**Hand-over after the visit: compact guided air slide**

The customer rents out assembly machines by the month. It needs a small guided air slide that pushes, lifts and places parts. Machines come back dirty, are re-tooled and leave again within days. Its workshop has hand tools and an arbor press, and must be able to exchange whatever wears or gets knocked. Volume: 1,000 a year.

**Work**
- Stroke 38.1 mm (1.5 in), which a fitter can shorten.
- At 5.5 bar it lifts 6.2 kg, pushed or drawn up, with twice the payload's weight in thrust after friction.
- 200 mm/s, held by the machine's own flow controls. Pressure parts hold 17 bar.
- Lying flat at full stroke, with a 2 kg tool centred 50 mm ahead of the tool face, that face sags 0.15 mm at most. It turns 0.2° at most.
- Ten cycles a minute, two shifts, no oiling; oil mist, dust, up to 50 °C.
- It signals both ends of the stroke to a 24 V controller (sourcing, 10 mA; sometimes an 80 mA relay), 2 m away. Hirers swap leads; that must do no harm. We want the same signal parts for our plain round cylinders.

**Fit**
- Retracted: 115 wide, 205 long, 40 mm high, without cords and fittings. Mass 1.5 kg.
- Base: two holes 38.1 mm apart for 1/4 in screws from above or 5/16-24 from below; two 3/16 in dowels 46.0 apart, 9.4 behind them.
- Sides: #10-32 on 85.6 x 20.6 mm, plus a middle pair.
- Tool face: 1/4-20 holes that repeat the base pattern and side rectangle, and a pair 31.75 apart for a smaller slide.
- Air ports 1/8 NPT, one on top and one at the rear.

**Money and shop**
Works cost at most 180 dollars. We make small air cylinders. We can't harden steel, and there are 20,000 dollars for new tools.

The designer's answer:

## What the lift and the overhung tool ask for

The lift needs 2 x 6.2 x 9.81 = 122 N after friction. Drawing up is the harder case, because the rod takes piston area.

The flat case is a matter of stiffness and play. A 2 kg tool puts 9.8 N on each of two guides. At full stroke its centre is 111 mm ahead of the front bearings' mouths.

The stops take the payload and about 0.6 kg of moving parts at 200 mm/s: 0.5 x 6.8 x 0.2² = 0.14 J.

## Choosing the layout

| Choice | Option | At the brief's limits | Result |
|---|---|---|---|
| Bore | 5/8 in | (198 - 31) mm² x 0.55 = 92 N drawing back | too weak |
| | 3/4 in | (285 - 31) x 0.55 = 140 N, or 122 N after friction | too weak: nothing is left for the 6 N that the moving parts weigh |
| | 7/8 in | (388 - 31) x 0.55 = 196 N | taken |
| Cylinder | bored in the body | solid slots add about 99 cm³ x 2.7 = 0.27 kg before boring; a worn bore scraps the body | loses |
| | separate round unit, held by one nut | exchanged whole | taken |
| Guides | two shafts, one 31.75 mm bearing each | sag 0.19 mm | fails |
| | two shafts, two bearings each | sag 0.10 mm | taken |
| Bearings | ball bushings | tighter, but dearer, and they want lubrication | lose |
| | PTFE-lined sleeves | run dry | taken |

The body is an H seen from above. The shafts run in its legs, and the web holds the cylinder. The plate and both shafts move; ports and cords stand still.

## Play in the guides

The shafts are 12.67 mm in diameter, 69.85 mm apart, and the pressed bearings measure 12.75, so the play is 0.076 mm. The outer ends of each pair of bearings are 92.8 mm apart.

- Sag from play, 60.9 mm ahead of the bearings: 0.038 + 0.076 x 60.9 / 92.8 = 0.088 mm. Bending adds about 0.015 mm.
- Turning, with one shaft up and the other down: 2 x 0.088 / 69.85 = 0.0025 rad, or 0.14°.
- Shaft stress at the bearing's mouth: 9.8 x 111 x 6.34 / 1,267 = 5.4 N/mm².

Stiffness therefore isn't short; bearing spacing decides. We can't harden steel, so the shafts are cut from stock that is sold hardened and ground.

## A cylinder that is rolled shut

The tube has a 0.635 mm wall, too thin for a useful thread. Its ends are rolled into grooves in the head and cap, each beside an O-ring. At 17 bar the hoop stress is 1.7 x 22.23 / 1.27 = 29.8 N/mm². Each end carries 1.7 x 388 = 660 N. The price is that the cylinder can't be reopened.

The weakest section of the rod is the 3.7 mm neck in front of the piston thread. Drawing back at 17 bar it sees 606 / 10.8 = 56 N/mm².

The head's nose passes through the web and takes a thin 5/8-18 nut, with 5.6 mm of web between nut and seat. A scallop of 12.7 mm radius makes room for the fitting in the top port, whose centre is only 4.6 mm behind the web's rear face.

## Joining rod to plate without a fight

Shafts and cylinder never line up perfectly. A rigid joint would load the rod's bush, so the rod carries a headed stem that floats 0.75 mm sideways in a flange, with 0.1 mm of end play. The stem pushes on the plate and pulls on the flange.

The rod's dog point bottoms in the stem. That sets a piston gap of about 1 mm at each end, without adjustment.

## Stops that can be moved

Four polyurethane bumpers snap into the body. The plate meets the front pair, and clamp collars on the shafts meet the rear pair. Sliding the collars forward shortens the stroke. Each bumper also carries a wiper lip against dust.

At 200 mm/s I estimate 830 N on each collar, against a grip of 2,500 N. Both figures need a test.

## Force along the stroke

| | Out | Back |
|---|---|---|
| Air at 5.5 bar | 213 N | 196 N |
| After a tenth for seals and 4 N for wipers | 188 N | 173 N |
| Needed | 122 N | 122 N |

There is no gearbox or brake. The narrowest airways are 12.9 mm² along the rod and 12.6 mm² in the cap. The speed needs a 1.4 mm bore, or 1.5 mm².

## Signals and cords

A magnet in the piston works two Hall switches through the non-magnetic tube. They sit in dovetail brackets under band clamps. Each bracket seats by a V of 150°, and its band reaches round tubes from 16 to 24 mm, where a round saddle would fit one diameter only. Over that range a switch's distance from the tube changes by 0.14 mm. So they also go on plain cylinders that have such a tube, non-magnetic, and a magnet in the piston. A series diode guards against swapped leads, and the sourcing output gives 100 mA. The 2.7 m cords don't flex. Resin seals and holds them in the housings.

## Materials and processes

| Piece | Material | Process at 1,000 a year |
|---|---|---|
| Body, tool plate | aluminium 6061-T6 | milled from bar, hard anodised; no casting tool to pay for |
| Guide shafts | hardened shaft steel | cut from ground stock, ends faced, soft core tapped |
| Tube | stainless 304 | drawn tube, honed, rolled shut; needs lead-ins for seals |
| Head, cap, piston | aluminium 6061-T6 | turned, left bright |
| Piston rod | stainless 304 | turned, ground; ductile enough to form its tail |
| Coupler stem | stainless 303 | turned |
| Coupler flange | aluminium 6061-T6 | milled |
| Bumpers | TPU | moulded; the bead must strip |
| Switch brackets | aluminium 6061-T6 | extruded, sawn, notched |
| Switch housings | PA6 | moulded, open at the base |
| Switch boards | FR4 | etched, soldered, potted in the housings |

Bought: sleeve bearings, collars, rod bush, FKM seals, magnet rings, band clamps, piloted check valves, screws and nuts.

## Assembly and overhaul

1. Put the rod through the head from the nose, thin tail first, so that its large thread never meets the seal.
2. Screw on and stake the piston, magnetise its ring, add tube and cap, and roll both ends.
3. Press in the bearings, snap in the bumpers, and bolt the cylinder to the web.
4. Fit jam nut and coupler, then the shafts singly, then the collars.
5. Seat the plate on its bumpers and only then tighten the shaft screws, so that the bearings align the shafts. Screw the flange to the plate.
6. Fit and set the switches.

For overhaul, the bore narrows to 15.9 mm behind each bearing, which leaves a ledge of bearing for a puller. The nose nut has a thread locker that yields to a spanner.

## Check against the brief

| Target | Verdict |
|---|---|
| Stroke 38.1 mm, can be shortened | met: the collars stand 142.0 - 103.9 = 38.1 mm behind the rear bumpers, and slide forward |
| Lift 6.2 kg at twice its weight | to be tested: drawing up, (388 - 31) x 0.55 x 0.9 - 4 = 173 N stand against 122 N and the 6 N that the moving parts weigh. The 45 N left over allow a check valve 45 / 32 = 1.4 bar to open. A 3/4 in bore would give 122 N, and leave nothing for either |
| 200 mm/s | to be tested: the airways are wide enough, but the collars' grip under the blow is an estimate |
| 17 bar | to be tested: the stresses are low, but the rolled joints need a pressure test, and the check valves must be bought for 17 bar |
| Sag 0.15 mm | met, 0.10 mm with new bearings |
| Turning 0.2° | met, 0.14° with new bearings |
| Ten cycles a minute, unoiled | to be tested for wear: the guides' play may grow from 0.076 to 0.105 mm before the plate turns 0.2°, and sag is then still under 0.15 mm |
| Oil mist, dust, 50 °C | FKM seals, wipers and potted switches; to be tested |
| Signals, 80 mA, swapped leads | output met at 100 mA; swapped leads and switching points to be tested; if the stroke is shortened by more than about 15 mm, the two brackets meet, and the fitter must turn the front one end for end with its switch. The Hall chips sit near the switches' noses, so they can then close from 40.2 mm apart to 9.7; that signals both ends down to a stroke of 8 mm, but not below, which stays open until the buyer names its shortest stroke |
| 2 m to the controller | met, 2.7 m |
| Same signal parts on plain cylinders | to be tested: the brackets' V seats on every tube within the band's reach, 16 to 24 mm, but the switching points on each have to be tested; wider tubes need a longer band |
| 115 x 205 x 40 mm | met, 104.6 x 182.4 x 37.8 mm |
| 1.5 kg | met, about 1.3 kg from volumes |
| Hole patterns and ports | met: base holes 38.1 mm apart, dowels 46.0 apart and 9.4 behind; sides 85.6 x 20.6 mm and a middle pair; the tool face repeats base and rectangle, with a pair 31.75 apart; 1/8 NPT on top and at the rear |
| Exchange in the workshop | to be tested: the bearings need an internal puller, which has only a narrow ledge to grip; the buyer names no such puller among its tools, so we must ask, or supply one; the cylinder goes as a unit |
| 180 dollars | not costed; served by stock shafts, bearings and collars and the rolled cylinder; a priced parts list, check valves included, must come before release |
| 20,000 dollars of tools | not costed; two moulds and an extrusion die are the main new tools, and need quotes before they are ordered |

Weak spots:

- There are no air cushions, so running without flow controls will overload the stops. This is still open: we must ask the buyer whether hirers can remove the controls. If they can, a fitting with a fixed restrictor must go between each port and its check valve.
- The 6.2 kg is a straight lift, not an overhung rating.
- The top port opens onto the rod, so its thread is 0.7 mm shallower than the rear one.

The gravest: when the machine dumps its air, a lifted load falls. So two piloted check valves for 1/8 NPT go in the box with each slide, to hold the carriage where it stands. The fitter screws one into each port and the machine's flow control into the valve, and branches its pilot hose off the other port's feed, ahead of the flow control there. Each valve has a hand vent for the trapped air; the load must be propped before it is opened, and it must be opened before a fitting or the cylinder comes off. The valves add to the cost, and their hold is to be tested.

The check valves are bought fittings, and the model below shows the ports with their shipping plugs. Without the valves I won't release the slide.

design.py (build123d, millimetres) builds the pieces and their assembly, and ends with product, the parts list, where each made piece names the folder of its shop programs. Its other words: bodies: what moves as one, the first standing still; joins: how the copies of a body hold; joints: a tree, each at 0 in the pose drawn; loose: taken away before the rest moves; stops: copies that meet at the end of a range; cables: drawn only; order: each copy with the way it comes from, and how far; show: about six seconds of the product at work; stands: false if it is held, hung or bolted down; mounted: what a wall, door or bench holds; set: formed after fitting; part_of: the larger machine; carries: the load of its use; yearly: how many are made in a year; spec: the ratings, loads, sizes and flows of such a product; drives: what moves each axis; tools: tool points with their payload. Part 1 of 2:

FILE: design.py
"""Guided air slide, 7/8 in bore and 1.5 in stroke, with two Hall switches. It lies on its bottom face, retracted."""

from collections import namedtuple
from math import acos, atan2, cos, hypot, pi, radians, sin, sqrt, tan

from build123d import *


# Threads: major diameter, pitch, tap drill
Thread = namedtuple("Thread", "d pitch drill")
NO8_32 = Thread(0.164 * IN, IN / 32, 3.45)
NO10_32 = Thread(0.19 * IN, IN / 32, 4.05)
UNC_1_4 = Thread(IN / 4, IN / 20, 5.1)
UNF_1_4 = Thread(IN / 4, IN / 28, 5.45)
UNF_5_16 = Thread(5 / 16 * IN, IN / 24, 6.9)
UNF_5_8 = Thread(5 / 8 * IN, IN / 18, 14.5)
M2 = Thread(2.0, 0.4, 1.6)
# Air ports: 1/8-27 NPTF to ASME B1.20.3, cut by a taper tap from the usual 11/32 in drill. A fitting is wrench-tight 6.9 deep (L1 + L3).
# The major diameter at the mouth, the taper, the length of full thread, and below it the bottoming tap's lead and room for chips
PORT_D, PORT_TAPER, PORT_THREAD, PORT_LEAD, PORT_CHIPS = 10.24, 1 / 16, 7.8, 1.4, 2.0
NPTF_1_8 = Thread(round(PORT_D - PORT_TAPER * PORT_THREAD, 2), IN / 27, 11 / 32 * IN)
PORT_SINK_D, PORT_TAP, PORT_DRILL = PORT_D + 0.2, PORT_THREAD + PORT_LEAD, PORT_THREAD + PORT_LEAD + PORT_CHIPS

# Socket cap screws to ASME B18.3: thread, length, head, key, clearance hole, counterbore
CapScrew = namedtuple("CapScrew", "thread length head key hole counterbore")
SHAFT_SCREW = CapScrew(UNC_1_4, 3 / 4 * IN, 3 / 8 * IN, 3 / 16 * IN, 6.75, 10.3)
COUPLER_SCREW = CapScrew(NO8_32, 5 / 8 * IN, 0.27 * IN, 9 / 64 * IN, 4.5, 7.5)
COLLAR_SCREW = COUPLER_SCREW._replace(length=IN / 2)

STROKE, BORE = 1.5 * IN, 7 / 8 * IN
EDGE, LEAD_IN = 0.3, 0.5  # broken edges; chamfers at seats and spigots
RAMP = tan(radians(15))  # slope of every lead-in that a seal passes

# Body; places are counted back from its front face
BODY_W, BODY_L, BODY_H = 4.12 * IN, 3.97 * IN, 1.25 * IN
AXIS_Z = BODY_H / 2
SHAFT_XS = (-2.75 * IN / 2, 2.75 * IN / 2)
FRONT_SLOT_W, REAR_SLOT_W, SLOT_R = 1.25 * IN, 1.52 * IN, 3.2
WEB_FRONT, WEB_REAR = 1.31 * IN, 1.87 * IN
SCALLOP_AT, SCALLOP_R = 1.66 * IN, IN / 2  # room for a fitting in the front port
HEAD_SEAT_AT, HEAD_SEAT_D, NOSE_HOLE_D = 1.59 * IN, 22.2, 15.95  # the cylinder's seat
NUT_SEAT_D, NUT_SEAT = 24.0, 1.5
MOUNT_AT, MOUNT_XS, MOUNT_TAP = 1.59 * IN, (-0.75 * IN, 0.75 * IN), 0.62 * IN  # 1/4 screws from above, 5/16-24 from below
MOUNT_SINK = 6.6
DOWEL_D, DOWEL_DEPTH, DOWEL_OFFSET, DOWEL_XS = 0.188 * IN, 0.37 * IN, 0.37 * IN, (-0.906 * IN, 0.906 * IN)  # for 3/16 dowels from below
DOWEL_DRILL, DOWEL_DRILLED = 4.6, DOWEL_DEPTH + 0.6
SIDE_PITCH_L, SIDE_PITCH_H = 3.37 * IN, 0.81 * IN  # #10-32 pattern on the sides, repeated on the tool plate
SIDE_TAP_END, SIDE_TAP_MID, TAP_RUNOUT = 0.28 * IN, 0.37 * IN, 1.4
SHAFT_WAY_D, BEARING_SEAT_D = 5 / 8 * IN, 22.18  # room for a puller behind the bearing; a press of 0.045
BEAD_GROOVE_D, BEAD_GROOVE_AT, BEAD_GROOVE_W = 23.4, 2.0, 1.5

# Sleeve bearings, 1/2 x 7/8 x 1-1/4 in, with the compensated bore for parallel shafts: sold at 0.503 in, it closes to 0.502 in the seat
GUIDE_D, BEARING_D, BEARING_L, LINER_D, LINER_BORE = IN / 2, 7 / 8 * IN, 1.25 * IN, 13.5, 0.502 * IN

# Bumpers with wiper lips. A lip is a thin cone that leans outward, free in a groove, and presses on its shaft with about 1 N
BUMPER_D, BUMPER_H = 1.125 * IN, 0.12 * IN
BUMPER_SPIGOT, BUMPER_BORE, BEAD_D, WIPER_D = 4.0, 18.2, 23.2, 12.5
WIPER_H, WIPER_T, WIPER_LEAN = 2.6, 0.7, 25
WIPER_GROOVE_D, WIPER_GROOVE_FLOOR, WIPER_WEB = 18.6, 0.3, 0.8
BEARING_SEAT_DEPTH = BUMPER_SPIGOT + BEARING_L

# Tool plate; its 1/4-20 holes as (across, up) from the cylinder's axis
PLATE_W, PLATE_H, PLATE_T = 4.06 * IN, 1.19 * IN, 0.62 * IN
PLATE_REAR_Y, TOOL_FACE_Y = BUMPER_H, BUMPER_H + PLATE_T
SHAFT_SEAT, SHAFT_SCREW_SINK, COUPLER_SCREW_SINK = IN / 8, 6.9, 6.6
SHAFT_SEAT_D = LINER_BORE  # as wide as the bearings, so that these place the shafts
SMALL_SLIDE_HOLES = [(i * 0.625 * IN, -0.31 * IN) for i in (-1, 1)]  # 1/4-20 pair for the next smaller slide
TOOL_HOLES = [(i * SIDE_PITCH_L / 2, j * SIDE_PITCH_H / 2) for i in (-1, 1) for j in (-1, 1)]
TOOL_HOLES += [(x, SIDE_PITCH_H / 2 - DOWEL_OFFSET) for x in MOUNT_XS] + SMALL_SLIDE_HOLES
TOOL_DOWELS = [(x, SIDE_PITCH_H / 2) for x in DOWEL_XS]
TOOL_SINK_D, TOOL_SINK = 8.2, 5.2  # for #10 socket screws from behind
COUPLER_HOLES = [(8.0, 9.5), (-8.0, -9.5)]

# Guide shafts, of 1/2 in class L shafting (0.499 in), and stock clamp collars as stops
RETRACTED_L = 7.18 * IN
SHAFT_D, SHAFT_L, SHAFT_CHAMFER = 0.499 * IN, RETRACTED_L - PLATE_T + SHAFT_SEAT, 0.8
SHAFT_TAP, SHAFT_DRILL = 16.0, 20.0
COLLAR_D, COLLAR_W, SLIT_W, SLIT_END = 1.125 * IN, 13 / 32 * IN, 0.6, 9.3
COLLAR_SCREW_X, COLLAR_SCREW_SEAT = -10.0, 4.8
COLLAR_Y, COLLAR_TURNS = -BODY_L - BUMPER_H - STROKE, (8, -4)

# Floating coupler
FLANGE_W, FLANGE_T = IN, 7.4
FLANGE_NOTCH_D = TOOL_SINK_D + 0.4  # lets screw heads into the two tool holes beside the flange
STEM_D, STEM_L, STEM_FLATS, STEM_FLAT_L, STEM_TURN = 12.4, 24.9, 7 / 16 * IN, 6.6, 31
STEM_HEAD_D, STEM_HEAD_T, STEM_TAP = 16.7, 3.2, 9.0
FLOAT, END_PLAY = 0.75, 0.1
STEM_Y = PLATE_REAR_Y - END_PLAY
JAM_NUT_FLATS, JAM_NUT_T = 7 / 16 * IN, 5 / 32 * IN

# Cylinder: front head, counted back from the nose's tip
NOSE_L, NOSE_THREAD_L, NOSE_RELIEF_D, NOSE_PILOT_L = IN / 2, 8.2, 13.9, 2.0
NOSE_Y = NOSE_L - HEAD_SEAT_AT
NOSE_NUT_FLATS, NOSE_NUT_T, NOSE_NUT_TURN = 3 / 4 * IN, 3 / 16 * IN, -19
HEAD_D, HEAD_END, LIP_L, HEAD_L = 21.6, 31.9, 1.0, 40.5
PORT_AT = 24.4
# The port opens onto the rod. Its gauge stands 1/2 to 1 turn proud of the crown, within ASME B1.20.3, so that every tight fitting ends clear of the rod
HEAD_PORT_PROUD = 0.7
HEAD_PORT_TAP = PORT_TAP - HEAD_PORT_PROUD
# Rod seal and flanged bush share one bore without a step, behind one lead-in
ROD_SEAL_D, ROD_SEAL_H, ROD_SEAL_ROOM, ROD_SEAL_RAMP = 3 / 8 * IN, IN / 8, 3.6, 0.4
BUSH_D, BUSH_L, BUSH_FLANGE_D, BUSH_FLANGE_T = ROD_SEAL_D + 0.03, 3 / 8 * IN, 15 / 32 * IN, IN / 16
BUSH_SINK_D, ROD_WAY_D = 12.1, 7.5  # the air passes along the rod, through 13 mm2

# Cylinder: tube, rolled into a groove at each end
TUBE_D, TUBE_L = 0.925 * IN, 73.0
TUBE_WALL = (TUBE_D - BORE) / 2
TUBE_Y = NOSE_Y - HEAD_END - LIP_L
SPIGOT_D, ROLL_D, ROLL_W = BORE - 0.03, 21.0, 2.0
TUBE_RAMP = 0.4  # before rolling, each mouth opens by this a side, to 23.0: over O-rings of 22.7 and piston lips of 22.5
MARK_W, MARK_D = 0.6, 22.8
O_RING_BORE, O_RING_CORD, O_GROOVE_AT, O_GROOVE_W = 19.5, 1.5, 1.8, 2.0  # the groove is counted from the spigot's end
O_GROOVE_D = BORE - 2 * 5 / 6 * O_RING_CORD  # squeezed by a sixth

# Cylinder: rear cap, counted back from its inner face
CAP_L, CAP_SHOULDER, CAP_FLATS, CAP_FLAT_L, CAP_TURN, CAP_CHAMFER = 14.9, 7.3, 5 / 8 * IN, 4.6, 6, 0.8
CAP_AIRWAY_D = 4.0
CAP_Y = TUBE_Y - TUBE_L + CAP_SHOULDER

# Cylinder: piston, counted back from its front face
PISTON_D, PISTON_L, PISTON_GAP = BORE - 0.2, 18.0, 1.0
CUP_D, CUP_H, CUP_GROOVE_W, CUP_LAND, CUP_FLARE = 11 / 16 * IN, 3 / 32 * IN, 3.0, 1.4, 0.15
# The magnet is slit, and opens over the lands without stretching. It goes on blank, either way round, and is magnetised on the rod, south pole forward
MAGNET_D, MAGNET_BORE, MAGNET_W, MAGNET_SLIT, MAGNET_PLAY = 21.7, 18.4, IN / 4, 0.5, 0.15
PISTON_PILOT, PISTON_SINK_D, PISTON_SINK = 3.0, 7.2, 1.5
PISTON_Y = CAP_Y + PISTON_GAP + PISTON_L

# Cylinder: rod, counted back from its tip
ROD_DOG_D, ROD_DOG_L = 5.2, 3.5  # a dog point that bottoms in the stem, and so leaves the piston its gap at both ends
ROD_BORE, ROD_OUT, ROD_RELIEF_D, ROD_RELIEF_W = IN / 4, ROD_DOG_L + IN / 2, 5.0, 1.8
ROD_D, ROD_Y = ROD_BORE - 0.04, NOSE_Y + ROD_OUT
ROD_FLATS, ROD_FLAT_L = 7 / 32 * IN, 4.0  # for a spanner; they draw back into the bush, and never reach the seal
STEM_DRILL = ROD_Y - STEM_Y + STEM_L
ROD_SHOULDER = ROD_Y - PISTON_Y + PISTON_PILOT
ROD_END = ROD_Y - PISTON_Y + PISTON_L - PISTON_SINK
ROD_NECK_D, ROD_NECK_W, ROD_HEAD_D, ROD_HEAD_T = 3.7, 1.6, 6.2, 1.2

# Shipping plugs, pushed into the ports; they grip the thread's crests, and are drawn at its major diameter like the port
PLUG_D, PLUG_T, PLUG_L, PLUG_BORE, PLUG_DIMPLE, PLUG_OUT = 14.7, 1.2, 5.0, 7.2, 0.2, 15

# Switch brackets and their bands; heights are from the cylinder's axis
BRACKET_YS, BRACKET_TURNS, SWITCH_SETS = (-68.2, -107.3), (27, 19), (1.8, 2.9)
BRACKET_W, BRACKET_L, BRACKET_TOP, BRACKET_FLOOR, BRACKET_R = 10.0, IN, 15.9, 13.3, 0.4
NOTCH_AT, NOTCH_W, NOTCH_FLOOR = 3.6, 6.3, 12.75
V_HALF, V_FLAT = radians(75), 0.5  # half the angle of the V that seats on tubes of 16 to 24, and half the flat at its root
BAND_W, BAND_T, BAND_SLOTS, BAND_SLOT_STEP = 5.0, 0.4, 6, 6.5
WORM_AT, WORM_D, WORM_HEAD_D, WORM_CASE_D, WORM_CASE_L = 15.6, 5.9, 4.2, 7.3, 7.4

# Hall switches: across, up from the base, back from the nose
SWITCH_L, SWITCH_W, SWITCH_H = 22.3, 5.1, 4.2
SWITCH_LIFT, SWITCH_PLAY = 0.3, 0.2  # room under and beside it in the channel
DOVETAIL = [(3.4, 0.5), (2.6, 1.9)]  # the flank that the screw jacks against the bracket
TAB_AT, TAB_H, JACK_AT, JACK_L, INSERT_D, INSERT_L = 17.2, 3.1, 19.7, 4.0, 3.0, 2.5
BOOT_D, BOOT_AT, BOOT_L, BOOT_ANGLE = 4.4, 9.6, 5.2, 45
SWITCH_WALL, SWITCH_DRAFT, WINDOW = 0.7, 1, (2.4, 1.4)
CORD_D, LEAD_D = 2.8, 0.8
CORD_WAY_D, CORD_WAY_L = 3.2, 7.8  # the jacket runs through the whole boot, and resin fills the way round it

# Switch board; parts as (along, across, side, room along, room across, height)
BOARD_L, BOARD_W, BOARD_T, BOARD_UP, BOARD_AT = 15.4, 3.7, 0.8, 1.35, 0.9
BOARD_PLAY, LEDGE, RESIN_WAY = 0.35, 0.25, 0.3
# The Hall chip reads the radial field, which is nil over the magnet's middle. At the ends of the stroke it stands
# 2.7 and 4.8 ahead of that middle, over the south pole: 9 to 10 mT, and it switches by 6.8.
BOARD_PARTS = {
    "D1": (3.0, -0.8, 1, 2.0, 1.1, 0.9),  # amber LED
    "D4": (3.0, 0.8, 1, 2.0, 1.1, 1.2),  # surge clamp across the supply
    "J1": (7.0, 0.0, 1, 3.6, 3.0, 1.2),  # pads for the cord
    "D2": (10.1, 0.7, 1, 2.7, 1.5, 0.9),  # series diode, against swapped leads
    "F1": (13.4, -0.65, 1, 2.4, 1.5, 1.1),  # PTC in the output, against a short
    "D3": (13.0, 1.0, 1, 2.0, 1.1, 1.2),  # clamp across the transistor, against a coil's kick
    "U1": (2.5, 0.0, -1, 2.8, 3.1, 1.2),  # unipolar Hall chip, facing the tube
    "C1": (6.3, 0.45, -1, 1.3, 0.7, 0.6),  # its capacitor
    "R1": (6.6, -0.8, -1, 2.0, 1.1, 0.6),  # resistor for gate and LED
    "R2": (8.7, 0.0, -1, 0.7, 1.3, 0.5),  # gate pull-up
    "D5": (9.9, 0.0, -1, 1.1, 2.0, 1.2),  # gate clamp
    "Q1": (12.55, 0.0, -1, 2.8, 3.1, 1.2),  # P-channel transistor of the sourcing (PNP) output
}
PAD_PITCH = 1.0

# The two 2.7 m cords, as they lie in their tied hanks
FRONT_CORD = [
    (-14, -92, 39), (-19, -100, 39), (-27, -108, 36), (-39, -112, 34), (-56, -111, 31), (-74, -105, 5),
    (-88, -89, 2), (-104, -61, 4), (-113, -32, 5), (-108, -17, 5), (-96, -13, 4), (-79, -25, 2), (-69, -46, 6),
    (-81, -69, 3), (-84, -88, 2), (-72, -97, 3), (-58, -90, 5), (-61, -46, 4),
    (-56, -9, 12), (-60, 12, 12), (-74, 16, 8), (-84, 6, 4), (-74, -17, 2), (-67, -46, 4),
    (-77, -77, 7), (-87, -107, 2), (-72, -117, 10), (-59, -99, 18), (-59, -45, 7),
    (-60, -6, 17), (-63, 17, 14), (-78, 20, 8), (-88, 7, 4), (-74, -18, 7), (-66, -47, 7),
    (-71, -80, 9), (-87, -110, 5), (-72, -122, 15), (-57, -102, 20), (-61, -47, 9),
    (-64, -9, 11), (-67, 18, 16), (-82, 25, 9), (-93, 11, 3), (-78, -16, 10), (-65, -45, 9),
    (-68, -80, 11), (-82, -109, 6), (-75, -121, 20), (-65, -108, 32), (-64, -80, 15), (-63, -46, 12),
    (-70, -14, 7), (-82, 12, 9), (-102, 19, 7), (-113, 5, 6), (-99, -15, 7), (-78, -27, 8), (-68, -47, 9),
    (-69, -82, 16), (-87, -110, 9), (-77, -125, 17), (-60, -117, 24), (-56, -86, 21), (-59, -46, 13),
    (-68, -14, 11), (-79, 12, 12), (-99, 25, 9), (-114, 12, 9), (-101, -13, 11), (-78, -28, 11), (-69, -47, 13),
    (-73, -74, 13), (-84, -99, 27), (-84, -123, 32), (-85, -133, 18), (-84, -122, 3), (-73, -87, 12), (-65, -45, 16),
    (-66, -12, 15), (-71, 17, 27), (-86, 25, 18), (-95, 12, 9), (-78, -18, 14), (-65, -46, 20),
    (-70, -76, 16), (-83, -101, 15), (-75, -112, 28), (-61, -101, 36), (-60, -74, 18), (-61, -46, 16),
    (-64, -10, 20), (-68, 19, 26), (-84, 30, 18), (-97, 15, 11), (-83, -15, 17), (-69, -46, 17),
    (-75, -72, 11), (-74, -90, 4),
]
REAR_CORD = [
    (-12, -131, 41), (-23, -137, 40), (-32, -136, 37), (-39, -130, 34), (-45, -117, 31), (-58, -107, 27),
    (-87, -99, 6), (-111, -86, 3), (-122, -70, 2), (-118, -37, 2), (-106, -13, 2), (-83, 5, 2), (-59, 19, 2),
    (-37, 23, 2), (-17, 24, 2), (-2, 28, 2), (13, 40, 2), (33, 47, 2), (52, 39, 2), (69, 13, 2),
    (79, -6, 2), (94, -17, 2), (114, -12, 2), (115, 5, 2), (99, 11, 2), (85, -8, 5), (79, -36, 2), (76, -59, 4),
    (87, -78, 2), (89, -101, 2), (74, -109, 2), (60, -97, 2), (63, -58, 6),
    (68, -22, 2), (75, -2, 5), (92, 5, 6), (106, -8, 4), (96, -31, 6), (80, -58, 7),
    (95, -83, 2), (95, -102, 2), (81, -109, 5), (65, -95, 6), (66, -60, 6),
    (66, -24, 9), (73, -4, 8), (88, -2, 9), (97, -15, 11), (86, -36, 9), (72, -59, 5),
    (79, -89, 2), (98, -113, 8), (94, -132, 6), (77, -135, 4), (61, -105, 5), (62, -58, 9),
    (63, -24, 2), (68, -3, 5), (77, 0, 19), (80, -14, 27), (73, -38, 12), (70, -58, 8),
    (81, -86, 7), (101, -107, 11), (94, -123, 11), (76, -122, 8), (68, -95, 9), (72, -59, 10),
    (81, -28, 9), (94, -23, 8), (112, -33, 10), (132, -61, 3), (138, -68, 20), (130, -55, 34), (113, -35, 17), (97, -30, 12), (80, -42, 15), (75, -59, 12),
    (88, -74, 7), (114, -84, 5), (125, -105, 5), (111, -120, 3), (89, -110, 7), (73, -80, 5), (66, -59, 9),
    (62, -31, 10), (62, -3, 6), (76, 4, 13), (87, -8, 21), (79, -29, 20), (66, -45, 14), (65, -59, 16),
    (75, -70, 17), (111, -71, 11), (123, -88, 11), (114, -112, 13), (93, -114, 15), (76, -95, 13), (68, -59, 13),
    (78, -35, 15), (90, -21, 30), (104, -7, 31), (105, 3, 19), (96, 0, 7), (81, -27, 6), (78, -58, 13),
    (78, -90, 16), (83, -117, 32), (96, -135, 22), (100, -124, 3), (85, -98, 9), (72, -59, 14),
    (69, -32, 27), (74, -9, 29), (70, -1, 14), (62, -11, 3), (61, -58, 14),
    (64, -88, 9), (66, -107, 11), (71, -119, 11),
]
HANK_TIES = [(-64.5, -46, 10, 11), (71, -58.5, 13.5, 9.5)]  # x, y, half width, half height


def half_section(*points):
    """A turned outline from (radius, z) points."""
    with BuildSketch(Plane.XZ) as outline:
        Polygon(*points, align=None)
    return outline.sketch


def mirrored(half):
    """A symmetric outline from the points of its right half."""
    return [*half, *((-x, y) for x, y in reversed(half))]


def body_outline():
    """The H, seen from above."""
    with BuildSketch() as outline:
        Rectangle(BODY_W, BODY_L, align=(Align.CENTER, Align.MAX))
        RectangleRounded(FRONT_SLOT_W, 2 * WEB_FRONT, SLOT_R, mode=Mode.SUBTRACT)
        with Locations((0, -BODY_L)):
            RectangleRounded(REAR_SLOT_W, 2 * (BODY_L - WEB_REAR), SLOT_R, mode=Mode.SUBTRACT)
        with Locations((0, -SCALLOP_AT - SCALLOP_R)):
            Circle(SCALLOP_R, mode=Mode.SUBTRACT)
        corners = outline.vertices().group_by(Axis.Y)
        fillet(corners[0] + corners[-1], LEAD_IN)
    return outline.sketch


def make_body():
    top = Plane.XY.offset(BODY_H / 2)
    bottom = Plane((0, 0, -BODY_H / 2), x_dir=(-1, 0, 0), z_dir=(0, 0, -1))
    front = Plane((0, 0, 0), x_dir=(1, 0, 0), z_dir=(0, 1, 0))
    rear = Plane.XZ.offset(BODY_L)
    with BuildPart() as body:
        extrude(body_outline(), BODY_H / 2, both=True)
        faces = body.faces().sort_by(Axis.Z)
        chamfer(faces[0].edges() + faces[-1].edges(), EDGE)
        # Guide bores: a bearing seat and a groove for the bumper's bead at each end
        for end in (front, rear):
            with Locations(end), Locations([(x, 0) for x in SHAFT_XS]):
                Hole(SHAFT_WAY_D / 2)
                CounterSinkHole(BEARING_SEAT_D / 2, BEARING_SEAT_D / 2 + LEAD_IN, BEARING_SEAT_DEPTH, 90)
                with Locations((0, 0, -BEAD_GROOVE_AT - BEAD_GROOVE_W / 2)):
                    Cylinder(BEAD_GROOVE_D / 2, BEAD_GROOVE_W, mode=Mode.SUBTRACT)
        # Cylinder seat, and the spot face for its nut
        with Locations(Plane.XZ.offset(WEB_REAR)):
            CounterBoreHole(NOSE_HOLE_D / 2, HEAD_SEAT_D / 2, WEB_REAR - HEAD_SEAT_AT, WEB_REAR)
        with Locations(front.offset(-WEB_FRONT)):
            Hole(NUT_SEAT_D / 2, NUT_SEAT)
        # Mounting and dowel holes
        with Locations(top), Locations([(x, -MOUNT_AT) for x in MOUNT_XS]):
            Hole(UNF_5_16.drill / 2)
            CounterSinkHole(SHAFT_SCREW.counterbore / 2, SHAFT_SCREW.counterbore / 2 + EDGE, MOUNT_SINK, 90)
            with Locations((0, 0, -MOUNT_SINK)):
                CounterSinkHole(UNF_5_16.drill / 2, UNF_5_16.drill / 2 + EDGE, 2 * EDGE, 90)
        with Locations(bottom):
            with Locations([(x, -MOUNT_AT) for x in MOUNT_XS]):
                Hole(UNF_5_16.d / 2, MOUNT_TAP)
            with Locations([(x, -MOUNT_AT - DOWEL_OFFSET) for x in DOWEL_XS]):
                CounterSinkHole(DOWEL_D / 2, DOWEL_D / 2 + EDGE, DOWEL_DEPTH, 90)
                Hole(DOWEL_DRILL / 2, DOWEL_DRILLED)
        # Six tapped holes in each side
        for way in (-1, 1):
            side = Plane((way * BODY_W / 2, -BODY_L / 2, 0), x_dir=(0, 1, 0), z_dir=(way, 0, 0))
            for count, depth in ((2, SIDE_TAP_END), (1, SIDE_TAP_MID)):
                with Locations(side), GridLocations(SIDE_PITCH_L, SIDE_PITCH_H, count, 2):
                    CounterBoreHole(NO10_32.drill / 2, NO10_32.d / 2, depth, depth + TAP_RUNOUT)
    return body.part


def make_tool_plate():
    """The tool face lies on z = 0."""
    with BuildPart() as plate:
        with BuildSketch():
            RectangleRounded(PLATE_W, PLATE_H, LEAD_IN)
        extrude(amount=PLATE_T)
        faces = plate.faces().sort_by(Axis.Z)
        chamfer(faces[0].edges() + faces[-1].edges(), EDGE)
        with Locations(Plane.XY.offset(PLATE_T)):
            with Locations(TOOL_HOLES):
                CounterBoreHole(UNC_1_4.d / 2, TOOL_SINK_D / 2, TOOL_SINK)
            with Locations([(x, 0) for x in SHAFT_XS]):
                Hole(SHAFT_SEAT_D / 2, SHAFT_SEAT)
                Cone(SHAFT_SEAT_D / 2, SHAFT_SEAT_D / 2 + LEAD_IN, LEAD_IN, align=(Align.CENTER, Align.CENTER, Align.MAX), mode=Mode.SUBTRACT)
        with Locations([Location((x, 0, 0), (180, 0, 0)) for x in SHAFT_XS]):
            CounterBoreHole(SHAFT_SCREW.hole / 2, SHAFT_SCREW.counterbore / 2, SHAFT_SCREW_SINK)
        with Locations([Location((x, y, 0), (180, 0, 0)) for x, y in COUPLER_HOLES]):
            CounterBoreHole(COUPLER_SCREW.hole / 2, COUPLER_SCREW.counterbore / 2, COUPLER_SCREW_SINK)
        with Locations([Location((x, y, 0), (180, 0, 0)) for x, y in TOOL_DOWELS]):
            CounterSinkHole(DOWEL_D / 2, DOWEL_D / 2 + EDGE, DOWEL_DEPTH, 90)
            Hole(DOWEL_DRILL / 2, DOWEL_DRILLED)
    return plate.part


def make_guide_shaft():
    with BuildPart() as shaft:
        Cylinder(SHAFT_D / 2, SHAFT_L, align=(Align.CENTER, Align.CENTER, Align.MIN))
        chamfer(shaft.edges().filter_by(GeomType.CIRCLE), SHAFT_CHAMFER)
        with Locations(Rot(180, 0, 0)):
            CounterBoreHole(UNC_1_4.drill / 2, UNC_1_4.d / 2, SHAFT_TAP, SHAFT_DRILL)
    return shaft.part


def under_wiper(z):
    """A point on the cone inside the wiper's lip."""
    return WIPER_D / 2 + (WIPER_H - z) * tan(radians(WIPER_LEAN)), z


# The bumper's inside, from the wiper's edge to the end of the spigot
BUMPER_INSIDE = [under_wiper(WIPER_H), under_wiper(WIPER_GROOVE_FLOOR - WIPER_WEB), (BUMPER_BORE / 2 - 0.1, WIPER_GROOVE_FLOOR - WIPER_WEB), (BUMPER_BORE / 2, -BUMPER_SPIGOT)]


def make_bumper():
    """It bears on the body at z = 0; the lip lies below the face that takes the blow. The bead's flank stands at 45 degrees, so that it strips from the mould."""
    r, seat, groove = BUMPER_D / 2, BEARING_SEAT_D / 2, WIPER_GROOVE_D / 2
    crest = -BEAD_GROOVE_AT - (BEAD_D / 2 - seat)
    with BuildPart() as bumper:
        revolve(half_section(
            (seat, 0), (r, 0), (r - 0.1, BUMPER_H - EDGE), (r - 0.1 - EDGE, BUMPER_H),
            (groove, BUMPER_H), (groove - EDGE, WIPER_GROOVE_FLOOR), (under_wiper(WIPER_GROOVE_FLOOR)[0] + WIPER_T, WIPER_GROOVE_FLOOR), (WIPER_D / 2 + WIPER_T, WIPER_H),
            *BUMPER_INSIDE, (seat - EDGE, -BUMPER_SPIGOT), (BEAD_D / 2, crest - 0.2), (BEAD_D / 2, crest), (seat, -BEAD_GROOVE_AT)), Axis.Z)
    return bumper.part


def make_coupler_flange():
    """It bears on the tool plate at z = 0."""
    with BuildPart() as flange:
        with BuildSketch():
            RectangleRounded(FLANGE_W, FLANGE_W, EDGE)
        extrude(amount=FLANGE_T)
        with Locations(Rot(180, 0, 0)):
            CounterBoreHole(STEM_D / 2 + FLOAT, STEM_HEAD_D / 2 + FLOAT, STEM_HEAD_T + END_PLAY)
        chamfer(flange.faces().sort_by(Axis.Z)[0].inner_wires()[0].edges(), EDGE)
        with Locations(COUPLER_HOLES):
            Hole(NO8_32.d / 2)
        with Locations(SMALL_SLIDE_HOLES):
            Hole(FLANGE_NOTCH_D / 2)
    return flange.part


def make_coupler_stem():
    with BuildPart() as stem:
        revolve(half_section((0, 0), (STEM_HEAD_D / 2, 0), (STEM_HEAD_D / 2, STEM_HEAD_T), (STEM_D / 2, STEM_HEAD_T), (STEM_D / 2, STEM_L), (0, STEM_L)), Axis.Z)
        ends = stem.edges().filter_by(GeomType.CIRCLE).sort_by(Axis.Z)
        chamfer([ends[0], ends[-1]], LEAD_IN)
        with Locations((0, 0, STEM_L)):
            CounterBoreHole(UNF_1_4.drill / 2, UNF_1_4.d / 2, STEM_TAP, STEM_DRILL)
            with GridLocations(0, STEM_FLATS + STEM_D, 1, 2):
                Box(STEM_D, STEM_D, 2 * STEM_FLAT_L, mode=Mode.SUBTRACT)
    return stem.part


def groove_flank(root, z):
    """One flank of a groove in a piece that fills the cylinder's bore."""
    with BuildSketch(Plane.XY.offset(z)) as flank:
        Circle(BORE / 2)
        Circle(root / 2, mode=Mode.SUBTRACT)
    return flank.sketch


# The front head's outline, from the nose's tip to the spigot in the tube
HEAD_OUTLINE = [
    (UNF_5_8.d / 2 - 1, 0), (UNF_5_8.d / 2, 1), (UNF_5_8.d / 2, NOSE_THREAD_L), (NOSE_RELIEF_D / 2, NOSE_THREAD_L),
    (NOSE_RELIEF_D / 2, NOSE_L - NOSE_PILOT_L), (UNF_5_8.d / 2, NOSE_L - NOSE_PILOT_L), (UNF_5_8.d / 2, NOSE_L),
    (HEAD_D / 2 - LEAD_IN, NOSE_L), (HEAD_D / 2, NOSE_L + LEAD_IN), (HEAD_D / 2, HEAD_END),
    (TUBE_D / 2, HEAD_END + LEAD_IN), (TUBE_D / 2, HEAD_END + LIP_L), (ROLL_D / 2, HEAD_END + LIP_L), (ROLL_D / 2, HEAD_END + LIP_L + ROLL_W),
    (SPIGOT_D / 2, HEAD_END + LIP_L + ROLL_W), (SPIGOT_D / 2, HEAD_L - LEAD_IN), (SPIGOT_D / 2 - LEAD_IN, HEAD_L)]
# Its bore from the nose's tip: the recess for the bush's flange, the lead-in, and the seat that the bush closes behind the seal
HEAD_BORE = [
    (BUSH_SINK_D / 2, 0), (BUSH_SINK_D / 2, BUSH_FLANGE_T), (ROD_SEAL_D / 2 + ROD_SEAL_RAMP, BUSH_FLANGE_T), (ROD_SEAL_D / 2, BUSH_FLANGE_T + ROD_SEAL_RAMP / RAMP),
    (ROD_SEAL_D / 2, BUSH_L + ROD_SEAL_ROOM), (ROD_WAY_D / 2, BUSH_L + ROD_SEAL_ROOM)]


def make_front_head():
    with BuildPart() as head:
        revolve(half_section(*HEAD_OUTLINE, (ROD_WAY_D / 2, HEAD_L), *reversed(HEAD_BORE)), Axis.Z)
        extrude(groove_flank(O_GROOVE_D, HEAD_L - O_GROOVE_AT), -O_GROOVE_W, mode=Mode.SUBTRACT)
        # The port is drilled and tapped on into the rod's way
        with Locations(Plane((0, HEAD_D / 2, PORT_AT), z_dir=(0, 1, 0))):
            CounterSinkHole(NPTF_1_8.d / 2, PORT_SINK_D / 2, HEAD_PORT_TAP, 90)
            Hole(NPTF_1_8.drill / 2, PORT_DRILL)
    return head.part


def make_rear_cap():
    r, mark = TUBE_D / 2, CAP_SHOULDER + LIP_L
    with BuildPart() as cap:
        revolve(half_section(
            (0, 0), (SPIGOT_D / 2 - LEAD_IN, 0), (SPIGOT_D / 2, LEAD_IN), (SPIGOT_D / 2, CAP_SHOULDER - ROLL_W), (ROLL_D / 2, CAP_SHOULDER - ROLL_W),
            (ROLL_D / 2, CAP_SHOULDER), (r, CAP_SHOULDER), (r, mark), (MARK_D / 2, mark), (MARK_D / 2, mark + MARK_W), (r, mark + MARK_W),
            (r, CAP_L - CAP_CHAMFER), (r - CAP_CHAMFER, CAP_L), (0, CAP_L)), Axis.Z)
        extrude(groove_flank(O_GROOVE_D, O_GROOVE_AT), O_GROOVE_W, mode=Mode.SUBTRACT)
        with Locations((0, 0, CAP_L)):
            Hole(CAP_AIRWAY_D / 2)
            CounterSinkHole(NPTF_1_8.d / 2, PORT_SINK_D / 2, PORT_TAP, 90)
            Hole(NPTF_1_8.drill / 2, PORT_DRILL)
            with GridLocations(CAP_FLATS + TUBE_D, 0, 2, 1):
                Box(TUBE_D, TUBE_D, 2 * CAP_FLAT_L, mode=Mode.SUBTRACT)
    return cap.part


def make_cylinder_tube():
    """As rolled shut; the lead-ins thin the wall toward each end."""
    inside = [(ROLL_D / 2, 0), (ROLL_D / 2, ROLL_W / 2), (BORE / 2, ROLL_W)]
    outside = [(r + TUBE_WALL - max(TUBE_RAMP - z * RAMP, 0), z) for r, z in inside]
    end = [*reversed(inside), *outside]
    with BuildPart() as tube:
        revolve(half_section(*end, *((r, TUBE_L - z) for r, z in reversed(end))), Axis.Z)
    return tube.part


# The rod's outline, from its tip to the end of the piston's thread
ROD_OUTLINE = [
    (0, 0), (ROD_DOG_D / 2 - EDGE, 0), (ROD_DOG_D / 2, EDGE), (ROD_DOG_D / 2, ROD_DOG_L), (UNF_1_4.d / 2, ROD_DOG_L + (UNF_1_4.d - ROD_DOG_D) / 2),
    (UNF_1_4.d / 2, ROD_OUT - ROD_RELIEF_W), (ROD_RELIEF_D / 2, ROD_OUT - ROD_RELIEF_W), (ROD_RELIEF_D / 2, ROD_OUT), (ROD_D / 2 - EDGE, ROD_OUT), (ROD_D / 2, ROD_OUT + EDGE),
    (ROD_D / 2, ROD_SHOULDER - EDGE / RAMP), (ROD_D / 2 - EDGE, ROD_SHOULDER),
    (ROD_NECK_D / 2, ROD_SHOULDER), (ROD_NECK_D / 2, ROD_SHOULDER + ROD_NECK_W), (NO10_32.d / 2, ROD_SHOULDER + ROD_NECK_W), (NO10_32.d / 2, ROD_END)]


def make_rod_shank():
    with BuildPart() as shank:
        revolve(half_section(*ROD_OUTLINE, (0, ROD_END)), Axis.Z)
        with Locations((0, 0, ROD_OUT + ROD_FLAT_L / 2)), GridLocations(0, ROD_FLATS + ROD_D, 1, 2):
            Box(ROD_D, ROD_D, ROD_FLAT_L, mode=Mode.SUBTRACT)
    return shank.part


def make_piston_rod():
    """With its end formed over the piston."""
    with BuildPart() as rod:
        add(make_rod_shank())
        with BuildSketch(Plane.XY.offset(ROD_END)):
            Circle(ROD_HEAD_D / 2)
        extrude(amount=ROD_HEAD_T)
    return rod.part


# The piston's grooves: root diameter, front flank, width
PISTON_GROOVES = [(CUP_D, CUP_LAND, CUP_GROOVE_W), (MAGNET_BORE, (PISTON_L - MAGNET_W - MAGNET_PLAY) / 2, MAGNET_W + MAGNET_PLAY),
                  (CUP_D, PISTON_L - CUP_LAND - CUP_GROOVE_W, CUP_GROOVE_W)]


def make_piston():
    with BuildPart() as piston:
        Cylinder(PISTON_D / 2, PISTON_L, align=(Align.CENTER, Align.CENTER, Align.MIN))
        chamfer(piston.edges().filter_by(GeomType.CIRCLE), EDGE)
        for root, at, width in PISTON_GROOVES:
            extrude(groove_flank(root, at), width, mode=Mode.SUBTRACT)
        with Locations(Rot(180, 0, 0)):
            Hole(NO10_32.d / 2)
            CounterSinkHole(ROD_BORE / 2, ROD_BORE / 2 + EDGE, PISTON_PILOT, 90)
        with Locations((0, 0, PISTON_L)):
            Hole(PISTON_SINK_D / 2, PISTON_SINK)
    return piston.part


def bracket_section():
    """A V for the tube under a dovetail channel, with room beside the switch's flanks."""
    (wide, low), (narrow, high) = DOVETAIL
    base, rise = BRACKET_FLOOR + SWITCH_LIFT, SWITCH_PLAY * (high - low) / (wide - narrow)
    channel = [(wide + SWITCH_PLAY, BRACKET_FLOOR), (wide + SWITCH_PLAY, base + low - rise), (narrow + SWITCH_PLAY, base + high - rise), (narrow + SWITCH_PLAY, BRACKET_TOP)]
    with BuildSketch() as section:
        Rectangle(BRACKET_W, BRACKET_TOP, align=(Align.CENTER, Align.MIN))
        Polygon(*mirrored([(BRACKET_W, 0), *((x, TUBE_D / 2 / sin(V_HALF) - x / tan(V_HALF)) for x in (BRACKET_W, V_FLAT))]), align=None, mode=Mode.SUBTRACT)
        Polygon(*mirrored(channel), align=None, mode=Mode.SUBTRACT)
        corners = section.vertices().group_by(Axis.Y)
        fillet(corners[0] + corners[-1], BRACKET_R)
    return section.sketch


def make_switch_bracket():
    with BuildPart() as bracket:
        extrude(bracket_section(), BRACKET_L, dir=(0, 0, 1))
        with Locations((0, NOTCH_FLOOR, NOTCH_AT)):
            Box(BRACKET_W, BRACKET_TOP, NOTCH_W, align=(Align.CENTER, Align.MIN, Align.MIN), mode=Mode.SUBTRACT)
    return bracket.part


# The switch's base, seen from above; the way the cord leaves, and the end face of its boot
SWITCH_BASE = Plane((0, 0, 0), x_dir=(0, 0, 1), z_dir=(0, 1, 0))
BOOT_WAY = Vector(0, sin(radians(BOOT_ANGLE)), cos(radians(BOOT_ANGLE)))
BOOT_ROOT = Vector(0, SWITCH_H, BOOT_AT)
BOOT_END = Plane(BOOT_ROOT + BOOT_WAY * BOOT_L, x_dir=(1, 0, 0), z_dir=BOOT_WAY)


def make_switch_room():
    """The hollow of the housing: the board stops on two ledges, and the LED shines through a window."""
    with BuildPart() as room:
        with BuildSketch(SWITCH_BASE), Locations((BOARD_AT + BOARD_L / 2 + RESIN_WAY / 2, 0)):
            RectangleRounded(BOARD_L + RESIN_WAY + BOARD_PLAY, BOARD_W + BOARD_PLAY, EDGE)
        extrude(amount=BOARD_UP + BOARD_T, taper=SWITCH_DRAFT)
        with BuildSketch(SWITCH_BASE), Locations((BOARD_AT + BOARD_L / 2 + RESIN_WAY / 2, 0)):
            RectangleRounded(BOARD_L + RESIN_WAY + 0.15, BOARD_W - 2 * LEDGE + 0.15, 2 * EDGE)
        extrude(amount=SWITCH_H - SWITCH_WALL, taper=SWITCH_DRAFT)
        along, across = BOARD_PARTS["D1"][:2]
        with BuildSketch(SWITCH_BASE), Locations((BOARD_AT + along, across)):
            RectangleRounded(*WINDOW, EDGE)
        extrude(amount=SWITCH_H, taper=SWITCH_DRAFT)
    return room.part


def make_switch_outside():
    with BuildPart() as outside:
        with BuildSketch():
            Polygon(*mirrored([(DOVETAIL[0][0], 0), *DOVETAIL, (SWITCH_W / 2, SWITCH_H)]), align=None)
        extrude(amount=SWITCH_L)
        # Side view: ends with draft, and the step down to the screw's tab
        with BuildSketch(Plane.ZY):
            Polygon((0, 0), (SWITCH_L, 0), (SWITCH_L - 0.1, TAB_H), (TAB_AT + 0.1, TAB_H), (TAB_AT, SWITCH_H), (0.1, SWITCH_H), align=None)
        extrude(amount=SWITCH_W, both=True, mode=Mode.INTERSECT)
        # The cord's boot, on a gusset that runs down to the roof
        with BuildPart():
            with BuildSketch(BOOT_END):
                Circle(BOOT_D / 2)
                Polygon(*mirrored([(BOOT_D / 2 + 0.15, -BOOT_L - 0.5), (BOOT_D / 2, 0)]), align=None)
            extrude(amount=-2 * BOOT_L)
            split(bisect_by=SWITCH_BASE.offset(SWITCH_H - 0.2), keep=Keep.TOP)
    return outside.part


def make_switch_moulding():
    with BuildPart() as moulding:
        add(make_switch_outside())
        add(make_switch_room(), mode=Mode.SUBTRACT)
        with Locations(Location((0, 0, JACK_AT), (90, 0, 0))):
            CounterBoreHole(M2.d / 2 + 0.1, INSERT_D / 2, INSERT_L)
    return moulding.part


def make_switch_housing():
    with BuildPart() as housing:
        add(make_switch_moulding())
        with Locations(BOOT_END):
            Hole(CORD_WAY_D / 2, CORD_WAY_L)
    return housing.part


def make_switch_board():
    with BuildPart() as board:
        Box(BOARD_L, BOARD_W, BOARD_T, align=(Align.MIN, Align.CENTER, Align.MIN))
    return board.part


BOARD_PLACE = Plane(SWITCH_BASE.from_local_coords((BOARD_AT, 0, BOARD_UP)), x_dir=SWITCH_BASE.x_dir, z_dir=SWITCH_BASE.z_dir)


def make_potting():
    """The resin fills the housing round the board and its parts, and the boot round the cord's jacket: it seals there, and bears about 90 N of pull on 45 mm2."""
    with BuildPart() as potting:
        add(make_switch_room())
        with BuildSketch(BOOT_END):
            Circle(CORD_WAY_D / 2)
        extrude(amount=-CORD_WAY_L)
        with Locations(BOARD_PLACE):
            add(make_switch_board(), mode=Mode.SUBTRACT)
            for along, across, side, length, width, height in BOARD_PARTS.values():
                with Locations((along, across, BOARD_T + height / 2 if side > 0 else -height / 2)):
                    Box(length, width, height, mode=Mode.SUBTRACT)
        with Locations(BOOT_END):
            Hole(CORD_D / 2, BOOT_L)
    return potting.part


# Bought parts


def make_cap_screw(screw):
    d = screw.thread.d
    with BuildPart() as part:
        revolve(half_section((0, -screw.length), (0.4 * d, -screw.length), (d / 2, 0.1 * d - screw.length), (d / 2, 0), (screw.head / 2, 0),
                             (screw.head / 2, 0.9 * d), (screw.head / 2 - 0.1 * d, d), (0, d)), Axis.Z)
        with BuildSketch(Plane.XY.offset(d)):
            RegularPolygon(screw.key / 2, 6, major_radius=False)
        extrude(amount=-0.55 * d, mode=Mode.SUBTRACT)
    return part.part


def make_nut(thread, flats, thickness):
    corner = flats / 2 / cos(radians(30))
    drop = (corner - 0.48 * flats) / sqrt(3)
    with BuildPart() as nut:
        with BuildSketch():
            RegularPolygon(corner, 6)
        extrude(amount=thickness)
        revolve(half_section((thread.d / 2, 0), (0.48 * flats, 0), (corner + 0.05, drop), (corner + 0.05, thickness - drop), (0.48 * flats, thickness), (thread.d / 2, thickness)),
                Axis.Z, mode=Mode.INTERSECT)
    return nut.part


def make_collar():
    with BuildPart() as collar:
        with BuildSketch():
            Circle(COLLAR_D / 2)
            Circle(GUIDE_D / 2, mode=Mode.SUBTRACT)
        extrude(amount=COLLAR_W)
        chamfer(collar.edges().filter_by(GeomType.CIRCLE), EDGE)
        with Locations(Plane((COLLAR_SCREW_X, 0, COLLAR_W / 2), z_dir=(0, 1, 0))):
            Hole(NO8_32.d / 2)
            with Locations((0, 0, COLLAR_D / 2)):
                CounterBoreHole(COLLAR_SCREW.hole / 2, COLLAR_SCREW.counterbore / 2, COLLAR_D / 2 - COLLAR_SCREW_SEAT, COLLAR_D / 2)
        # The slit runs on past the bore, so that the ring gives
        with Locations((SLIT_END, 0, 0)):
            Box(COLLAR_D, SLIT_W, COLLAR_W, align=(Align.MAX, Align.CENTER, Align.MIN), mode=Mode.SUBTRACT)
    return collar.part


def make_ring(outer, inner, length):
    with BuildPart() as ring:
        with BuildSketch():
            Circle(outer / 2)
            Circle(inner / 2, mode=Mode.SUBTRACT)
        extrude(amount=length)
    return ring.part


def make_rod_bush():
    """As pressed in over a sizing pin, which closes its bore from 0.252 in to size."""
    with BuildPart() as bush:
        add(make_ring(BUSH_D, ROD_BORE, BUSH_L))
        add(make_ring(BUSH_FLANGE_D, ROD_BORE, BUSH_FLANGE_T))
        ends = bush.edges().filter_by(GeomType.CIRCLE).group_by(Axis.Z)
        chamfer(ends[0] + ends[-1], EDGE)
    return bush.part


def make_magnet_ring():
    with BuildPart() as magnet:
        add(make_ring(MAGNET_D, MAGNET_BORE, MAGNET_W))
        Box(MAGNET_SLIT, MAGNET_D, MAGNET_W, align=(Align.CENTER, Align.MAX, Align.MIN), mode=Mode.SUBTRACT)
    return magnet.part


def make_bearing_shell():
    with BuildPart() as shell:
        add(make_ring(BEARING_D, LINER_D, BEARING_L))
        chamfer(shell.edges().filter_by(GeomType.CIRCLE).group_by(SortBy.RADIUS)[-1], LEAD_IN)
        with Locations((0, 0, 2.8), (0, 0, BEARING_L - 4)):
            add(make_ring(BEARING_D + 1, BEARING_D - 1.4, 1.2), mode=Mode.SUBTRACT)
    return shell.part


def make_u_cup(outer, inner, height):
    """The heel stands on z = 0; the lips are drawn free, flared into what they seal on."""
    a, b = inner / 2, outer / 2
    lip = (b - a) / 4
    with BuildPart() as cup:
        revolve(half_section((a, 0), (b - 0.05, 0), (b - 0.05, height / 2), (b + CUP_FLARE, height), (b + CUP_FLARE - lip, height), (b - 1.5 * lip, height / 2),
                             (a + 1.5 * lip, height / 2), (a - CUP_FLARE + lip, height), (a - CUP_FLARE, height), (a, height / 2)), Axis.Z)
    return cup.part


def make_o_ring():
    with BuildPart() as ring:
        Torus((O_RING_BORE + O_RING_CORD) / 2, O_RING_CORD / 2)
    return ring.part


def make_port_plug():
    with BuildPart() as plug:
        revolve(half_section((0, -PLUG_L), (NPTF_1_8.d / 2 - 0.7, -PLUG_L), (NPTF_1_8.d / 2, 0.7 - PLUG_L), (NPTF_1_8.d / 2, 0), (PLUG_D / 2, 0), (PLUG_D / 2, PLUG_T), (0, PLUG_T)), Axis.Z)
        fillet(plug.edges().filter_by(GeomType.CIRCLE).sort_by(Axis.Z)[-1], LEAD_IN)
        with Locations(Location((0, 0, -PLUG_L), (180, 0, 0))):
            Hole(PLUG_BORE / 2, PLUG_L)
        with Locations((0, 0, PLUG_T)):
            Hole(PLUG_BORE / 2, PLUG_DIMPLE)
    return plug.part


def band_outline(layers):
    """The band's way round the tube and over the bracket's notch, so many layers out."""
    r, corner = TUBE_D / 2, (BRACKET_W / 2, NOTCH_FLOOR)
    angle = atan2(*corner) + acos(r / hypot(*corner))
    with BuildSketch() as outline:
        Circle(r)
        Polygon(*mirrored([(r * sin(angle), r * cos(angle)), corner]), align=None)
        if layers:
            offset(amount=layers * BAND_T)
    return outline.sketch


def make_clamp_band():
    across = Plane((WORM_AT, 0, 0), x_dir=(1, 0, 0), z_dir=(0, 1, 0))
    with BuildPart() as band:
        # The slotted tail lies over the band, between the bracket and the worm
        with BuildSketch():
            add(band_outline(2))
            with Locations((BRACKET_W / 2 + 0.6, -WORM_CASE_L / 2)):
                Rectangle(TUBE_D, TUBE_D, align=Align.MIN, mode=Mode.INTERSECT)
        extrude(amount=BAND_W / 2, both=True)
        with PolarLocations(TUBE_D / 2 + 1, BAND_SLOTS, 23, BAND_SLOTS * BAND_SLOT_STEP):
            Box(3, 0.55, 3.2, rotation=(8, 0, 0), mode=Mode.SUBTRACT)
        # The worm's case, shut at its far end
        for wall, start, mode in ((0, -WORM_CASE_L / 2, Mode.ADD), (0.65, 0.65 - WORM_CASE_L / 2, Mode.SUBTRACT)):
            with BuildSketch(across.offset(start)):
                Circle(WORM_CASE_D / 2 - wall)
                Rectangle(WORM_AT - TUBE_D / 2 - 2 * BAND_T * bool(wall), WORM_CASE_D - 2 * wall, align=(Align.MAX, Align.CENTER))
            extrude(amount=WORM_CASE_L, mode=mode)
        extrude(band_outline(1), BAND_W / 2, both=True)
        extrude(band_outline(0), WORM_CASE_D, both=True, mode=Mode.SUBTRACT)
    return band.part


def make_clamp_worm():
    """It bears on the case's end at z = 0."""
    r, top = WORM_D / 2, WORM_CASE_L + 0.9
    crests = [(r - 0.5 * deep, 0.3 + 1.2 * k + up) for k in range(5) for deep, up in ((1, 0), (0, 0.2), (0, 0.6), (1, 0.8))]
    with BuildPart() as worm:
        revolve(half_section((0, 0), (r - 0.5, 0), *crests, (WORM_HEAD_D / 2, crests[-1][1]), (WORM_HEAD_D / 2, top - EDGE), (WORM_HEAD_D / 2 - EDGE, top), (0, top)), Axis.Z)
        with Locations((0, 0, top)):
            Box(WORM_D, 0.7, 2.4, mode=Mode.SUBTRACT)
    return worm.part


def make_insert():
    with BuildPart() as insert:
        Cylinder(INSERT_D / 2, INSERT_L, align=(Align.CENTER, Align.CENTER, Align.MAX))
        Hole(M2.d / 2)
    return insert.part


def make_jack_screw():
    """M2 pan head with cross recess, JIS B1111."""
    with BuildPart() as screw:
        revolve(half_section((0, -JACK_L), (0.75, -JACK_L), (1, 0.25 - JACK_L), (1, 0), (1.75, 0), (1.75, 1.3), (0, 1.3)), Axis.Z)
        fillet(screw.edges().filter_by(GeomType.CIRCLE).sort_by(Axis.Z)[-1], 0.7)
        with Locations((0, 0, 1.3)), PolarLocations(0, 2, 25, 180):
            Box(2.2, 0.5, 1.8, mode=Mode.SUBTRACT)
    return screw.part

# Places


def rearward(y, x=0.0, turn=0.0):
    """On a line parallel to the cylinder: the piece's z points to the rear and its y up, turned to the left."""
    return Plane((x, y, AXIS_Z), x_dir=(1, 0, 0), z_dir=(0, -1, 0)).location * Rot(0, 0, turn)


def forward(y, x=0.0, up=0.0):
    return Plane((x, y, AXIS_Z + up), x_dir=(-1, 0, 0), z_dir=(0, 1, 0)).location


UPWARD = Rot(-90, 0, 0)
FRONT_PORT, REAR_PORT = (0, NOSE_Y - PORT_AT, AXIS_Z + HEAD_D / 2), (0, CAP_Y - CAP_L, AXIS_Z)
bearing_places = [rearward(y, x) for y in (-BUMPER_SPIGOT, BEARING_SEAT_DEPTH - BODY_L) for x in SHAFT_XS]
collar_places = [rearward(COLLAR_Y, x, turn) for x, turn in zip(SHAFT_XS, COLLAR_TURNS)]
bracket_places = [rearward(y, turn=turn) for y, turn in zip(BRACKET_YS, BRACKET_TURNS)]
band_places = [place * Pos(0, 0, NOTCH_AT + NOTCH_W / 2) for place in bracket_places]
switch_places = [place * Pos(0, BRACKET_FLOOR + SWITCH_LIFT, back) for place, back in zip(bracket_places, SWITCH_SETS)]

if __name__ == "__main__":
    bearing_shell, bearing_liner, bumper = make_bearing_shell(), make_ring(LINER_D, LINER_BORE, BEARING_L), make_bumper()
    guide_shaft, collar, port_plug = make_guide_shaft(), make_collar(), make_port_plug()
    shaft_screw, coupler_screw, collar_screw = map(make_cap_screw, (SHAFT_SCREW, COUPLER_SCREW, COLLAR_SCREW))
    piston_seal, o_ring = make_u_cup(BORE, CUP_D, CUP_H), make_o_ring()
    switch_bracket, clamp_band, clamp_worm = make_switch_bracket(), make_clamp_band(), make_clamp_worm()
    switch_housing, switch_board, potting = make_switch_housing(), make_switch_board(), make_potting()
    insert, jack_screw = make_insert(), make_jack_screw()
    assembly = Compound(children=[
        Pos(0, 0, AXIS_Z) * make_body(),  # Body-1
        *[place * bearing_shell for place in bearing_places],  # Bearing shell
        *[place * bearing_liner for place in bearing_places],  # Bearing liner
        *[forward(0, x) * bumper for x in SHAFT_XS],  # Bumper
        *[rearward(-BODY_L, x) * bumper for x in SHAFT_XS],  # Bumper
        rearward(NOSE_Y) * make_front_head(),  # Front head-1
        rearward(NOSE_Y) * make_rod_bush(),  # Rod bush-1
        rearward(NOSE_Y - BUSH_L) * make_u_cup(ROD_SEAL_D, ROD_BORE, ROD_SEAL_H),  # Rod seal-1
        rearward(NOSE_Y - HEAD_L + O_GROOVE_AT + O_GROOVE_W / 2) * o_ring,  # Tube seal-1
        rearward(CAP_Y - O_GROOVE_AT - O_GROOVE_W / 2) * o_ring,  # Tube seal-2
        rearward(TUBE_Y) * make_cylinder_tube(),  # Cylinder tube-1
        rearward(CAP_Y, turn=CAP_TURN) * make_rear_cap(),  # Rear cap-1
        rearward(NOSE_NUT_T - WEB_FRONT - NUT_SEAT, turn=NOSE_NUT_TURN) * make_nut(UNF_5_8, NOSE_NUT_FLATS, NOSE_NUT_T),  # Nose nut-1
        Pos(FRONT_PORT) * port_plug,  # Port plug-1
        rearward(REAR_PORT[1]) * port_plug,  # Port plug-2
        rearward(ROD_Y) * make_piston_rod(),  # Piston rod-1
        rearward(PISTON_Y) * make_piston(),  # Piston-1
        forward(PISTON_Y - CUP_LAND - CUP_GROOVE_W) * piston_seal,  # Piston seal-1
        rearward(PISTON_Y - PISTON_L + CUP_LAND + CUP_GROOVE_W) * piston_seal,  # Piston seal-2
        rearward(PISTON_Y - (PISTON_L - MAGNET_W) / 2) * make_magnet_ring(),  # Magnet ring-1
        rearward(STEM_Y - STEM_L) * make_nut(UNF_1_4, JAM_NUT_FLATS, JAM_NUT_T),  # Jam nut-1
        rearward(STEM_Y, turn=STEM_TURN) * make_coupler_stem(),  # Coupler stem-1
        rearward(PLATE_REAR_Y) * make_coupler_flange(),  # Coupler flange-1
        rearward(TOOL_FACE_Y) * make_tool_plate(),  # Tool plate-1
        *[forward(TOOL_FACE_Y - COUPLER_SCREW_SINK, x, up) * coupler_screw for x, up in COUPLER_HOLES],  # Coupler screw
        *[rearward(PLATE_REAR_Y + SHAFT_SEAT, x) * guide_shaft for x in SHAFT_XS],  # Guide shaft
        *[forward(TOOL_FACE_Y - SHAFT_SCREW_SINK, x) * shaft_screw for x in SHAFT_XS],  # Shaft screw
        *[place * collar for place in collar_places],  # Collar
        *[place * Pos(COLLAR_SCREW_X, COLLAR_SCREW_SEAT, COLLAR_W / 2) * UPWARD * collar_screw for place in collar_places],  # Collar screw
        *[place * switch_bracket for place in bracket_places],  # Switch bracket
        *[place * clamp_band for place in band_places],  # Clamp band
        *[place * Pos(WORM_AT, 0.65 - WORM_CASE_L / 2, 0) * UPWARD * Rot(0, 0, turn) * clamp_worm for place, turn in zip(band_places, (0, 50))],  # Clamp worm
        *[place * switch_housing for place in switch_places],  # Switch housing
        *[place * BOARD_PLACE.location * switch_board for place in switch_places],  # Switch board
        *[place * potting for place in switch_places],  # Potting
        *[place * Pos(0, INSERT_L, JACK_AT) * UPWARD * insert for place in switch_places],  # Insert
        *[place * Pos(0, JACK_L - SWITCH_LIFT, JACK_AT) * UPWARD * jack_screw for place in switch_places],  # Jack screw
    ])


def threads(*rows):
    """Rows of (male, thread, from, to); a number stands for a place on the piece's axis."""
    point = lambda p: list(p) if isinstance(p, tuple) else [0, 0, p]
    return [{"male": male, "d": thread.d, "pitch": thread.pitch, "from": point(a), "to": point(b)} for male, thread, a, b in rows]


def bought_screw(size, screw):
    return {"bought": f"socket cap screw {size} ASME B18.3, with nylon locking patch", "material": "stainless steel 304", "finish": "stainless steel", "threads": threads((True, screw.thread, 0, -screw.length))}


def cable(d, finish, points, first=None):
    """A smooth run through the points."""
    points = [Vector(p) for p in points]
    legs = [(b - a).normalized() for a, b in zip(points, points[1:])]
    ways = [legs[0], *((a + b).normalized() for a, b in zip(legs, legs[1:])), legs[-1]]
    if first:
        ways[:2] = [first, first]
    pushed = lambda p: abs(p.X) < PLATE_W / 2 + 10 and p.Y > TOOL_FACE_Y
    return {"d": d, "finish": finish, "through": [["carriage" if pushed(p) else "frame", list(p), list(way)] for p, way in zip(points, ways)]}
